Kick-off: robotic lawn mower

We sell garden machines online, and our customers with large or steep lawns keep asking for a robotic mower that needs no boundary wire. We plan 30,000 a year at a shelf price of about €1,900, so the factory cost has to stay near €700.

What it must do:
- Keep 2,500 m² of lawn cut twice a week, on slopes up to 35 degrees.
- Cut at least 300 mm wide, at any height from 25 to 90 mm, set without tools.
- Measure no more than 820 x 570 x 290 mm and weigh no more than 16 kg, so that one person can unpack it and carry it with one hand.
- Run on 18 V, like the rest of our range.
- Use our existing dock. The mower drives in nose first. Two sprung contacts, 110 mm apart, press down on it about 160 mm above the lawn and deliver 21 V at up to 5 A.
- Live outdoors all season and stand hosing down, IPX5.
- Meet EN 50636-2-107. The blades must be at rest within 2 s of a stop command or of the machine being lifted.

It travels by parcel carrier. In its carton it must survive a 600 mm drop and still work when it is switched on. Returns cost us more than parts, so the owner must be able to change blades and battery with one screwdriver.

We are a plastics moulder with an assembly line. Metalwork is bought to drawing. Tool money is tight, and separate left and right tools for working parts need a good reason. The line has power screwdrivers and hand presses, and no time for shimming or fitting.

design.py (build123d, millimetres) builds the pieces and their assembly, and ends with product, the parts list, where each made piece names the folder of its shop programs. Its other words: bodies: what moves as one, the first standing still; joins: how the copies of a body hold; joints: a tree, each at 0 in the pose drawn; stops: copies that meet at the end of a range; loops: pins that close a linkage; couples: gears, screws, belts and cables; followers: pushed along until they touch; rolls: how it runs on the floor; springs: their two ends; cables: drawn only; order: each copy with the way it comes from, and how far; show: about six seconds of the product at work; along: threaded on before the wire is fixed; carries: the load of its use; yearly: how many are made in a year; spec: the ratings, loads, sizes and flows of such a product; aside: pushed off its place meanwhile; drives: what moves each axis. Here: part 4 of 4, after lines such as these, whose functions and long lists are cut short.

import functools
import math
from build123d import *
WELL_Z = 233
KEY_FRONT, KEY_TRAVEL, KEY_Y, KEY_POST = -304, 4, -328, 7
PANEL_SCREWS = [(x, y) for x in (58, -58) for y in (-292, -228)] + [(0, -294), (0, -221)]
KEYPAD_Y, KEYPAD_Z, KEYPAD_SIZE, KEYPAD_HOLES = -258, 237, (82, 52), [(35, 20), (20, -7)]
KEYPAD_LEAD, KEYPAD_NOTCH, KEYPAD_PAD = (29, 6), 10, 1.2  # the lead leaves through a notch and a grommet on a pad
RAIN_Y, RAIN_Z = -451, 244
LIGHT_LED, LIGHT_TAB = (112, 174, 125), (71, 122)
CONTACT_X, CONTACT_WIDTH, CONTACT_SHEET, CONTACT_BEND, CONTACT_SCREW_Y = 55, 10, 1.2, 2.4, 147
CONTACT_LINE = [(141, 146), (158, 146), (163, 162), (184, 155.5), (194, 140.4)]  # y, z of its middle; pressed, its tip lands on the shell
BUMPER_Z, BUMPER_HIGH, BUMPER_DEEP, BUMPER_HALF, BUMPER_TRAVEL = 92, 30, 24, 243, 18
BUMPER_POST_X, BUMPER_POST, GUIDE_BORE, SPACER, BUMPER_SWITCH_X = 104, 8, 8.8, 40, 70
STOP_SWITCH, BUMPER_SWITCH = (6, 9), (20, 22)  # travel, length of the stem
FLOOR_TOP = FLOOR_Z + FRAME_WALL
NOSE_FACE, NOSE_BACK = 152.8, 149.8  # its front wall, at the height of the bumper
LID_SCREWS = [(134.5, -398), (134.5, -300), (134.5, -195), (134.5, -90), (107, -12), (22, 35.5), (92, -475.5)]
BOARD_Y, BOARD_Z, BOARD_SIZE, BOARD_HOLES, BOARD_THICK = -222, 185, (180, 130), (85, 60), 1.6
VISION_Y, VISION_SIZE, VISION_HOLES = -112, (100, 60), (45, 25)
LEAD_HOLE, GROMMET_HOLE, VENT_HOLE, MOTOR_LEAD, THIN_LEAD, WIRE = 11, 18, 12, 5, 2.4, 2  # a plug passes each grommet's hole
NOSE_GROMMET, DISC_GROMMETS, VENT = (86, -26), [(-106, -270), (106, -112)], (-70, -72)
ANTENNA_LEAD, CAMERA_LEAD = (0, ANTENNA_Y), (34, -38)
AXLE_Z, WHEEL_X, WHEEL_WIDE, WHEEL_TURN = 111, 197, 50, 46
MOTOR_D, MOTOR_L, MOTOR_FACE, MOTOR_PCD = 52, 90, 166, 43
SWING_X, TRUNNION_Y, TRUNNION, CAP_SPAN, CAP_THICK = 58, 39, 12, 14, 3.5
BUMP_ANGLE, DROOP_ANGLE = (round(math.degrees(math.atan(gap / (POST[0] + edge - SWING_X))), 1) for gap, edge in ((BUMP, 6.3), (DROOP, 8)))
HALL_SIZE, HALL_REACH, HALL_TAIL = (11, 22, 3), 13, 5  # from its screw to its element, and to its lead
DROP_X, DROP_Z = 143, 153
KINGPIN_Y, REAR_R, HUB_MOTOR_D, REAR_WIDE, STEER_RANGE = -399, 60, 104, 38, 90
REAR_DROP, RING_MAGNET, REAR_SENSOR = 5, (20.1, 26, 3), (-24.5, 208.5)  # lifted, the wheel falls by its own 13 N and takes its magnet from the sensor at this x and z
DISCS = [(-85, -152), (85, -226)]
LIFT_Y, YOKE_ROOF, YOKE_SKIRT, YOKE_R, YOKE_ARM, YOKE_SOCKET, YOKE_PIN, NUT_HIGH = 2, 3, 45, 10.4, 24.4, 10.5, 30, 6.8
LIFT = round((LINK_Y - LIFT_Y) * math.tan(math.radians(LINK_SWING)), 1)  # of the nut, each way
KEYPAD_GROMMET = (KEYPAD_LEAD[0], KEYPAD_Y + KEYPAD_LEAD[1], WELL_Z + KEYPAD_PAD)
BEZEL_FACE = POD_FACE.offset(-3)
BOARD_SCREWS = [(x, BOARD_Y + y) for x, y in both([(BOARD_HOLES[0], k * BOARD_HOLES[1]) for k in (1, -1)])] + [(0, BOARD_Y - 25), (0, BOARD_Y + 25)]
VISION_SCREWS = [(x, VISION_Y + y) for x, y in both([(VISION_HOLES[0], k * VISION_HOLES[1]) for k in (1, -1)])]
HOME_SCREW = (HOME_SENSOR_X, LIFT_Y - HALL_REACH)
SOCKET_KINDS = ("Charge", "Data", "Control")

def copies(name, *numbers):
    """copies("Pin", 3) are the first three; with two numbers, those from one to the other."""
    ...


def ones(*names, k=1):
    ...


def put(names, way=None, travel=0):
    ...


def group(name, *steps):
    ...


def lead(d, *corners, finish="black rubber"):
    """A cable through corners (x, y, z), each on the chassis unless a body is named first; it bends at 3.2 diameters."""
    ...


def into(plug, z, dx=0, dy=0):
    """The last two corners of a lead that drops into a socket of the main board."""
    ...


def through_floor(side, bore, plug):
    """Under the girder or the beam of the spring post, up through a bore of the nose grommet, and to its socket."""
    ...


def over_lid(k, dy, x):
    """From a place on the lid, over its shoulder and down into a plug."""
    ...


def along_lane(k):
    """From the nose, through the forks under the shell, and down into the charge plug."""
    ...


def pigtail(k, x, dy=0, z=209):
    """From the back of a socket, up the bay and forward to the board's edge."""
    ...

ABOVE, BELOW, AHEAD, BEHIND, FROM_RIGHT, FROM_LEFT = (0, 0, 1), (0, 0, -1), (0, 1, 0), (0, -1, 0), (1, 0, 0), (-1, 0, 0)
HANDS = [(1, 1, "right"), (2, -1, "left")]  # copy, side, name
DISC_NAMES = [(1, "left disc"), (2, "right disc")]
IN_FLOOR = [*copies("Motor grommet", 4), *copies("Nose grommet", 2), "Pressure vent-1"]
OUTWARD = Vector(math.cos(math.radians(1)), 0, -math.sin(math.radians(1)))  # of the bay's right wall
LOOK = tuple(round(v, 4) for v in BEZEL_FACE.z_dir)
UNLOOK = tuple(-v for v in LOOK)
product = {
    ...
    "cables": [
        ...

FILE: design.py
        lead(WIRE, (REAR_SENSOR[0] - HALL_TAIL, KINGPIN_Y, REAR_SENSOR[1] + 1.5), (-37.5, KINGPIN_Y, REAR_SENSOR[1] + 1.5), (-37.5, -320, 202), *into("rear drop", 200)),
        # Front wheels, through the swing axis; discs, with a loop for the lift; lift motor and home sensor
        *(lead(MOTOR_LEAD, (f"{hand} axle", s * (MOTOR_FACE - MOTOR_L), 0, AXLE_Z), (f"{hand} axle", s * SWING_X, 0, AXLE_Z), (s * SWING_X, 0, 203), *into(f"{hand} wheel", 203)) for _, s, hand in HANDS),
        *(lead(MOTOR_LEAD, ("deck", x, y + s * 27, 118), ("deck", x, y + s * 42, 118), (s * 52, (y + s * 42 + end) / 2, 132), (s * 52, end, 142), (hole, end, 142), (hole, end, 204), *into(name, 204))
          for (x, y), (hole, end), s, (_, name) in zip(DISCS, DISC_GROMMETS, (-1, 1), DISC_NAMES)),
        lead(3, (0, LIFT_Y - 62.5, 192), (0, -73, 192), (54, -73, 192), (54, -144, 194), (22, -144, 204), *into("lift", 204)),
        lead(WIRE, (HOME_SCREW[0], HOME_SCREW[1] - HALL_TAIL, FLOOR_TOP + 1.5), (HOME_SCREW[0], -58, FLOOR_TOP + 1.5), (59, -72, 184), (59, -153, 194), *into("lift home", 196)),
        # Front drop sensors and bumper switches
        *(cable for _, s, hand in HANDS for cable in [
            lead(WIRE, (s * DROP_X, -HALL_REACH - HALL_TAIL, DROP_Z - 1.5), (s * DROP_X, NOSE_GROMMET[1], 149.5), *through_floor(s, 1, f"{hand} drop")),
            lead(WIRE, (s * BUMPER_SWITCH_X, NOSE_FACE - BUMPER_SWITCH[1], BUMPER_Z), (s * BUMPER_SWITCH_X, 115, BUMPER_Z), (s * 83, 84, 116), (s * 83, 56, 149.5), *through_floor(s, -1, f"{hand} bump"))]),
        # From the three sockets to main board and vision computer; these are plugged in before the lid is shut
        lead(4, *pigtail(0, 84, -2), (66, -297, 209), (-66, -292, 204), *into("charge", 204), finish="red rubber"),
        lead(WIRE, *pigtail(0, 90, 2, 199), *into("lamps", 199)),
        lead(3, *pigtail(1, 96), (68, -185, 209), (40, -158, 210), (26, VISION_Y - 22, 210), (26, VISION_Y - 22, BOARD_Z + 8)),
        lead(THIN_LEAD, *pigtail(2, 74, -2, 204), (62, -300, 204), (10, -300, 204), *into("stop", 204)),
        lead(3, *pigtail(2, 78, 2, 200), (62, -262, 204), *into("keypad", 204)),
        lead(3, (-26, VISION_Y - 22, BOARD_Z + 8), (-26, VISION_Y - 22, 203), *into("vision", 203)),
        # All leads of the shell end in three plugs, which are reached from below once it is on. Charging contacts and head lamps:
        *(lead(WIRE, (s * CONTACT_X, *CONTACT_LINE[0]), (s * CONTACT_X, 128, 146), (s * CONTACT_X, 100, along_lane(k)[0][2]), *along_lane(k), finish=finish) for k, s, finish in ((1, 1, "red rubber"), (2, -1, "black rubber"))),
        *(lead(WIRE, (s * LIGHT_LED[0], LIGHT_LED[1] - 4, LIGHT_LED[2]), (s * LIGHT_LED[0], 160, LIGHT_LED[2]), (s * LIGHT_LED[0], 158, 138), (s * 86, 100, along_lane(k)[0][2]), *along_lane(k)) for k, s in ((0, 1), (3, -1))),
        # Antenna and camera
        lead(THIN_LEAD, (*ANTENNA_LEAD, WELL_Z), (*ANTENNA_LEAD, 223.5), (90, -160, 223.5), *over_lid(1, -1.5, 90)),
        lead(THIN_LEAD, tuple(BEZEL_FACE.from_local_coords((0, 0, -19))), (0, 52, 229), (30, 12, 232), (CAMERA_LEAD[0], -22, 235), (*CAMERA_LEAD, 235), (*CAMERA_LEAD, 218), (94, -80, 222), (94, -120, 223.5), *over_lid(1, 1.5, 94)),
        # Keypad, stop switch and rain sensor
        lead(THIN_LEAD, (KEYPAD_LEAD[0] - 8.5, KEYPAD_GROMMET[1], KEYPAD_Z + 3.8), (*KEYPAD_GROMMET[:2], KEYPAD_Z + 3.8), (*KEYPAD_GROMMET[:2], 221.4), (85, -265, 221.4), *over_lid(2, 2.6, 85)),
        lead(THIN_LEAD, (0, KEY_Y - 4, 223.8), (0, -365, 223.8), *over_lid(2, 0, 60)),
        lead(THIN_LEAD, (0, RAIN_Y, RAIN_Z - 11), (0, RAIN_Y, 223.5), *over_lid(2, -2.6, 70)),
    ],
    "order": [
        put("Chassis-1"),

        put("Pressure vent-1", ABOVE, 20),
        *(step for k, kind in enumerate(SOCKET_KINDS, 1) for step in [group(f"{kind} socket", put(f"{kind} socket-1"), put(f"Socket seal-{k}", -OUTWARD, 25)), put(f"@{kind} socket", OUTWARD, 30)]),
        put(copies("Socket nut", 3), -OUTWARD, 20),
        put("Lift gasket-1", ABOVE, 20),
        put(ones("Lift motor", "Lift screw"), ABOVE, 120),
        put(copies("Lift motor screw", 4), BELOW, 110),
        put("Home sensor-1", ABOVE, 40), put("Home sensor screw-1", ABOVE, 40),
        put("Lift bellows-1", BELOW, 100),
        group("yoke", put("Lift yoke-1"), put("Magnet-3", ABOVE, 10)),
        put("@yoke", BELOW, 70), put("Lift nut-1", BELOW, 70), put("Lift clip-1", BEHIND, 25) | {"aside": {c: [0, 0, 21] for c in ("Lift yoke-1", "Magnet-3")}}, put("Yoke cap-1", BELOW, 30),
        *(group(name, put(f"Deck link-{k}"), *(put(copies("Link bush", 4 * k - 3, 4 * k)[n::2], way, 15) for n, way in enumerate((FROM_RIGHT, FROM_LEFT)))) for k, name in ((1, "upper link"), (2, "lower link"))),
        put("@upper link", BELOW, 80), put("Link pin-1", FROM_RIGHT, 220), put("Pin clip-1", BELOW, 60),
        put("Yoke pin-1", FROM_RIGHT, 180), put("Yoke pin-2", FROM_LEFT, 180),
        put("@lower link", BELOW, 40), put("Link pin-2", FROM_RIGHT, 220), put("Pin clip-2", BELOW, 30),
        put(copies("Drop sensor", 2), BELOW, 30),
        put(copies("Drop sensor screw", 2), BELOW, 30),
        *(put(ones("Bumper switch", "Bumper plunger", k=k), AHEAD, 40) for k in (1, 2)),
        put(copies("Switch nut", 2, 3), BEHIND, 30),
        put(copies("Bumper spring", 2), AHEAD, 30),
        put(copies("Guide sleeve", 2), AHEAD, 60),
        put("Bumper-1", AHEAD, 80),
        put(copies("Bumper washer", 2), BEHIND, 20),
        put(copies("Bumper screw", 2), BEHIND, 52),
        group("rear wheel", put(ones("Hub motor shell", "Hub motor axle")), put("Rear tyre-1", FROM_RIGHT, 70)),
        group("fork", put("Fork-1"), put("Kingpin-1", ABOVE, 20), put("Kingpin bush-1", BELOW, 30), put("Lead guard-1", BELOW, 90), put(copies("Guard screw", 2), BELOW, 90),
              put("@rear wheel", BELOW, 80), put("Axle nut-1", FROM_RIGHT, 18), put("Axle nut-2", FROM_LEFT, 18)),
        group("rear unit", put("Steering cover-1"), put(ones("Kingpin bearing inner", "Kingpin bearing outer"), BELOW, 70), put("Kingpin seal-1", BELOW, 70), put("@fork", BELOW, 110),
              put("Steering gear-1", ABOVE, 50), put("Steering gasket-1", ABOVE, 110)),
        put("@rear unit", BELOW, 120),
        put(copies("Cover screw", 4), BELOW, 30),
        group("bridge", put("Steering bridge-1"), put(ones("Steering motor", "Steering shaft"), ABOVE, 30), put(copies("Steering motor screw", 4), BELOW, 20), put("Steering pinion-1", BELOW, 20)),
        put("@bridge", ABOVE, 50),
        put(copies("Bridge screw", 3), ABOVE, 40),
        put(ones("Kingpin bearing inner", "Kingpin bearing outer", k=2), ABOVE, 40),
        put("Kingpin circlip-1", ABOVE, 30),
        put(ones("Angle sensor", "Angle rotor"), ABOVE, 30),
        put(copies("Angle sensor screw", 2), ABOVE, 30),
        put("Ring magnet-1", ABOVE, 20), put("Drop sensor-3", ABOVE, 20), put("Drop sensor screw-3", ABOVE, 20),
        put(copies("Axle spring", 2), BELOW, 60),
        *(step for k, s, hand in HANDS for step in [
            group(f"{hand} drive", put(f"Axle housing-{k}"), put(ones("Wheel motor", "Wheel shaft", k=k), (-s, 0, 0), 190), put(copies("Wheel motor screw", 4 * k - 3, 4 * k), (s, 0, 0), 70), put(f"Magnet-{k}", ABOVE, 10)),
            put(f"@{hand} drive", BELOW, 80)]),
        put(copies("Axle cap", 4), BELOW, 40),
        put(copies("Cap screw", 8), BELOW, 40),
        put(copies("Stop washer", 2), BELOW, 30),
        put(copies("Post screw", 2), BELOW, 30),
        *(group(name, put(f"Disc-{k}"), *(put(copies(piece, 3 * k - 2, 3 * k), BELOW, 15) for piece in ("Blade insert", "Blade", "Blade screw"))) for k, name in DISC_NAMES),
        group("deck", put("Deck shield-1"), *(put(ones("Blade motor", "Blade shaft", k=k), ABOVE, 70) for k in (1, 2)),
              *(put(copies(piece, count), BELOW, 40) for piece, count in (("Blade motor screw", 8), ("Disc hub", 2), ("Hub washer", 2), ("Hub screw", 2))),
              *(put(f"@{name}", BELOW, 40) for _, name in DISC_NAMES), put(copies("Disc screw", 6), BELOW, 30)),
        put("@deck", BELOW, 140),
        put("Link pin-3", FROM_RIGHT, 220), put("Pin clip-3", AHEAD, 14), put("Link pin-4", FROM_RIGHT, 220), put("Pin clip-4", BELOW, 40),
        put(IN_FLOOR[:-1], ABOVE, 20),  # each is folded round its leads once their plugs are through the floor
        put(ones("Main board", "Vision computer"), ABOVE, 40),
        put(copies("Board screw", len(BOARD_SCREWS + VISION_SCREWS)), ABOVE, 30),
        put("Lid seal-1", ABOVE, 40),
        put("Lid-1", ABOVE, 50),
        put(copies("Lid screw", 2 * len(LID_SCREWS)), ABOVE, 50),
        group("camera", put("Camera bezel-1"), put("Camera window-1", LOOK, 10), put("Stereo camera-1", UNLOOK, 20), put(copies("Camera screw", 2), UNLOOK, 25)),
        group("pod", put("Camera pod-1"), put("@camera", BELOW, 60)),
        *(group(f"{hand} light", put(f"{hand.title()} light-1"), put(f"Lamp-{k}", BEHIND, 60)) for k, _, hand in HANDS),
        group("shell", put("Top shell-1"), put(ones("Right vent trim", "Left vent trim"), BELOW, 150),
              *({"put": [f"@{hand} light"], "path": [[0, -22, 0], [0, 0, -70]]} for _, _, hand in HANDS),
              {"put": copies("Charging contact", 2), "path": [[0, 14, 0], [0, 0, 40]]}, put(copies("Contact screw", 2), BELOW, 60),
              put("Rain sensor-1", ABOVE, 30), put("Sensor nut-1", BELOW, 150), put(ones("Safety switch", "Switch plunger"), ABOVE, 40), put("Switch nut-1", BELOW, 150),
              put(copies("Key spring", 4), ABOVE, 30), put("Stop key-1", ABOVE, 40), put(copies("Key washer", 4), BELOW, 150), put(copies("Key screw", 4), BELOW, 150),
              put("Lead grommet-1", ABOVE, 30), put("Keypad board-1", ABOVE, 40), put(copies("Keypad screw", 4), ABOVE, 40),
              put("Key mat-1", ABOVE, 40), put("Control panel-1", ABOVE, 40), put(copies("Panel screw", len(PANEL_SCREWS)), BELOW, 150),
              put("@pod", ABOVE, 80), put(copies("Pod screw", 4), BELOW, 150),
              put("RTK antenna-1", ABOVE, 40), put("Antenna cover-1", ABOVE, 40), put(copies("Antenna screw", 3), BELOW, 150)),
        put("@shell", ABOVE, 140),
        put(copies("Shell screw", 4), BELOW, 180),
        {"put": [f"{kind} plug-1" for kind in SOCKET_KINDS], "path": [list(OUTWARD * 10), [0, 0, -70]]},
        put("Tail grip-1", BEHIND, 50), put(copies("Grip screw", 2), BEHIND, 50),
        put("Skirt-1", BELOW, 130), put(copies("Skirt screw", 8), BELOW, 130),
        group("battery", put("Battery-1"), put("Battery pad-1", ABOVE, 30)),
        group("hatch", put("Battery hatch-1"), put("Hatch gasket-1", ABOVE, 20)),
        put("@battery", BELOW, 170), put("@hatch", BELOW, 70), put(copies("Hatch screw", 4), BELOW, 70),
        *(step for k, s, hand in HANDS for step in [
            group(f"{hand} wheel", put(f"Wheel hub-{k}"), put(f"Wheel rim-{k}", (s, 0, 0), 40), put(f"Front tyre-{k}", (-s, 0, 0), 60)),  # rim and tyre are moulded on, not pushed on
            *(put(name, (s, 0, 0), 70) for name in [f"@{hand} wheel", *ones("Wheel washer", "Wheel screw", "Wheel cover", k=k)])]),
    ],
    "show": [
        {"move": {"deck lift": -16}, "seconds": 0.8},
        {"move": {"roll": 450, "left disc": 1800, "right disc": -1800}, "seconds": 1.8, "steady": True},
        {"move": {"steering": 60, "right suspension": BUMP_ANGLE}, "seconds": 0.8},
        {"move": {"steering": -60, "right suspension": 0, "left suspension": BUMP_ANGLE}, "seconds": 1},
        {"move": {"steering": 0, "right suspension": 0, "left suspension": 0, "deck lift": LIFT}, "seconds": 1},
        {"move": {"stop key": KEY_TRAVEL, "bumper": BUMPER_TRAVEL}, "seconds": 0.4},
    ],
    "carries": [{"on": ["Tail grip-1"], "newtons": 140, "way": way} for way in ([0, 0, 1], [0, -1, 0])],  # lifted level, and hanging nose down
    "spec": {"size": [513, 741, 259], "grams": 14000, "volts": 18, "ip": 45},  # the rating is IPX5, with no figure for dust
}
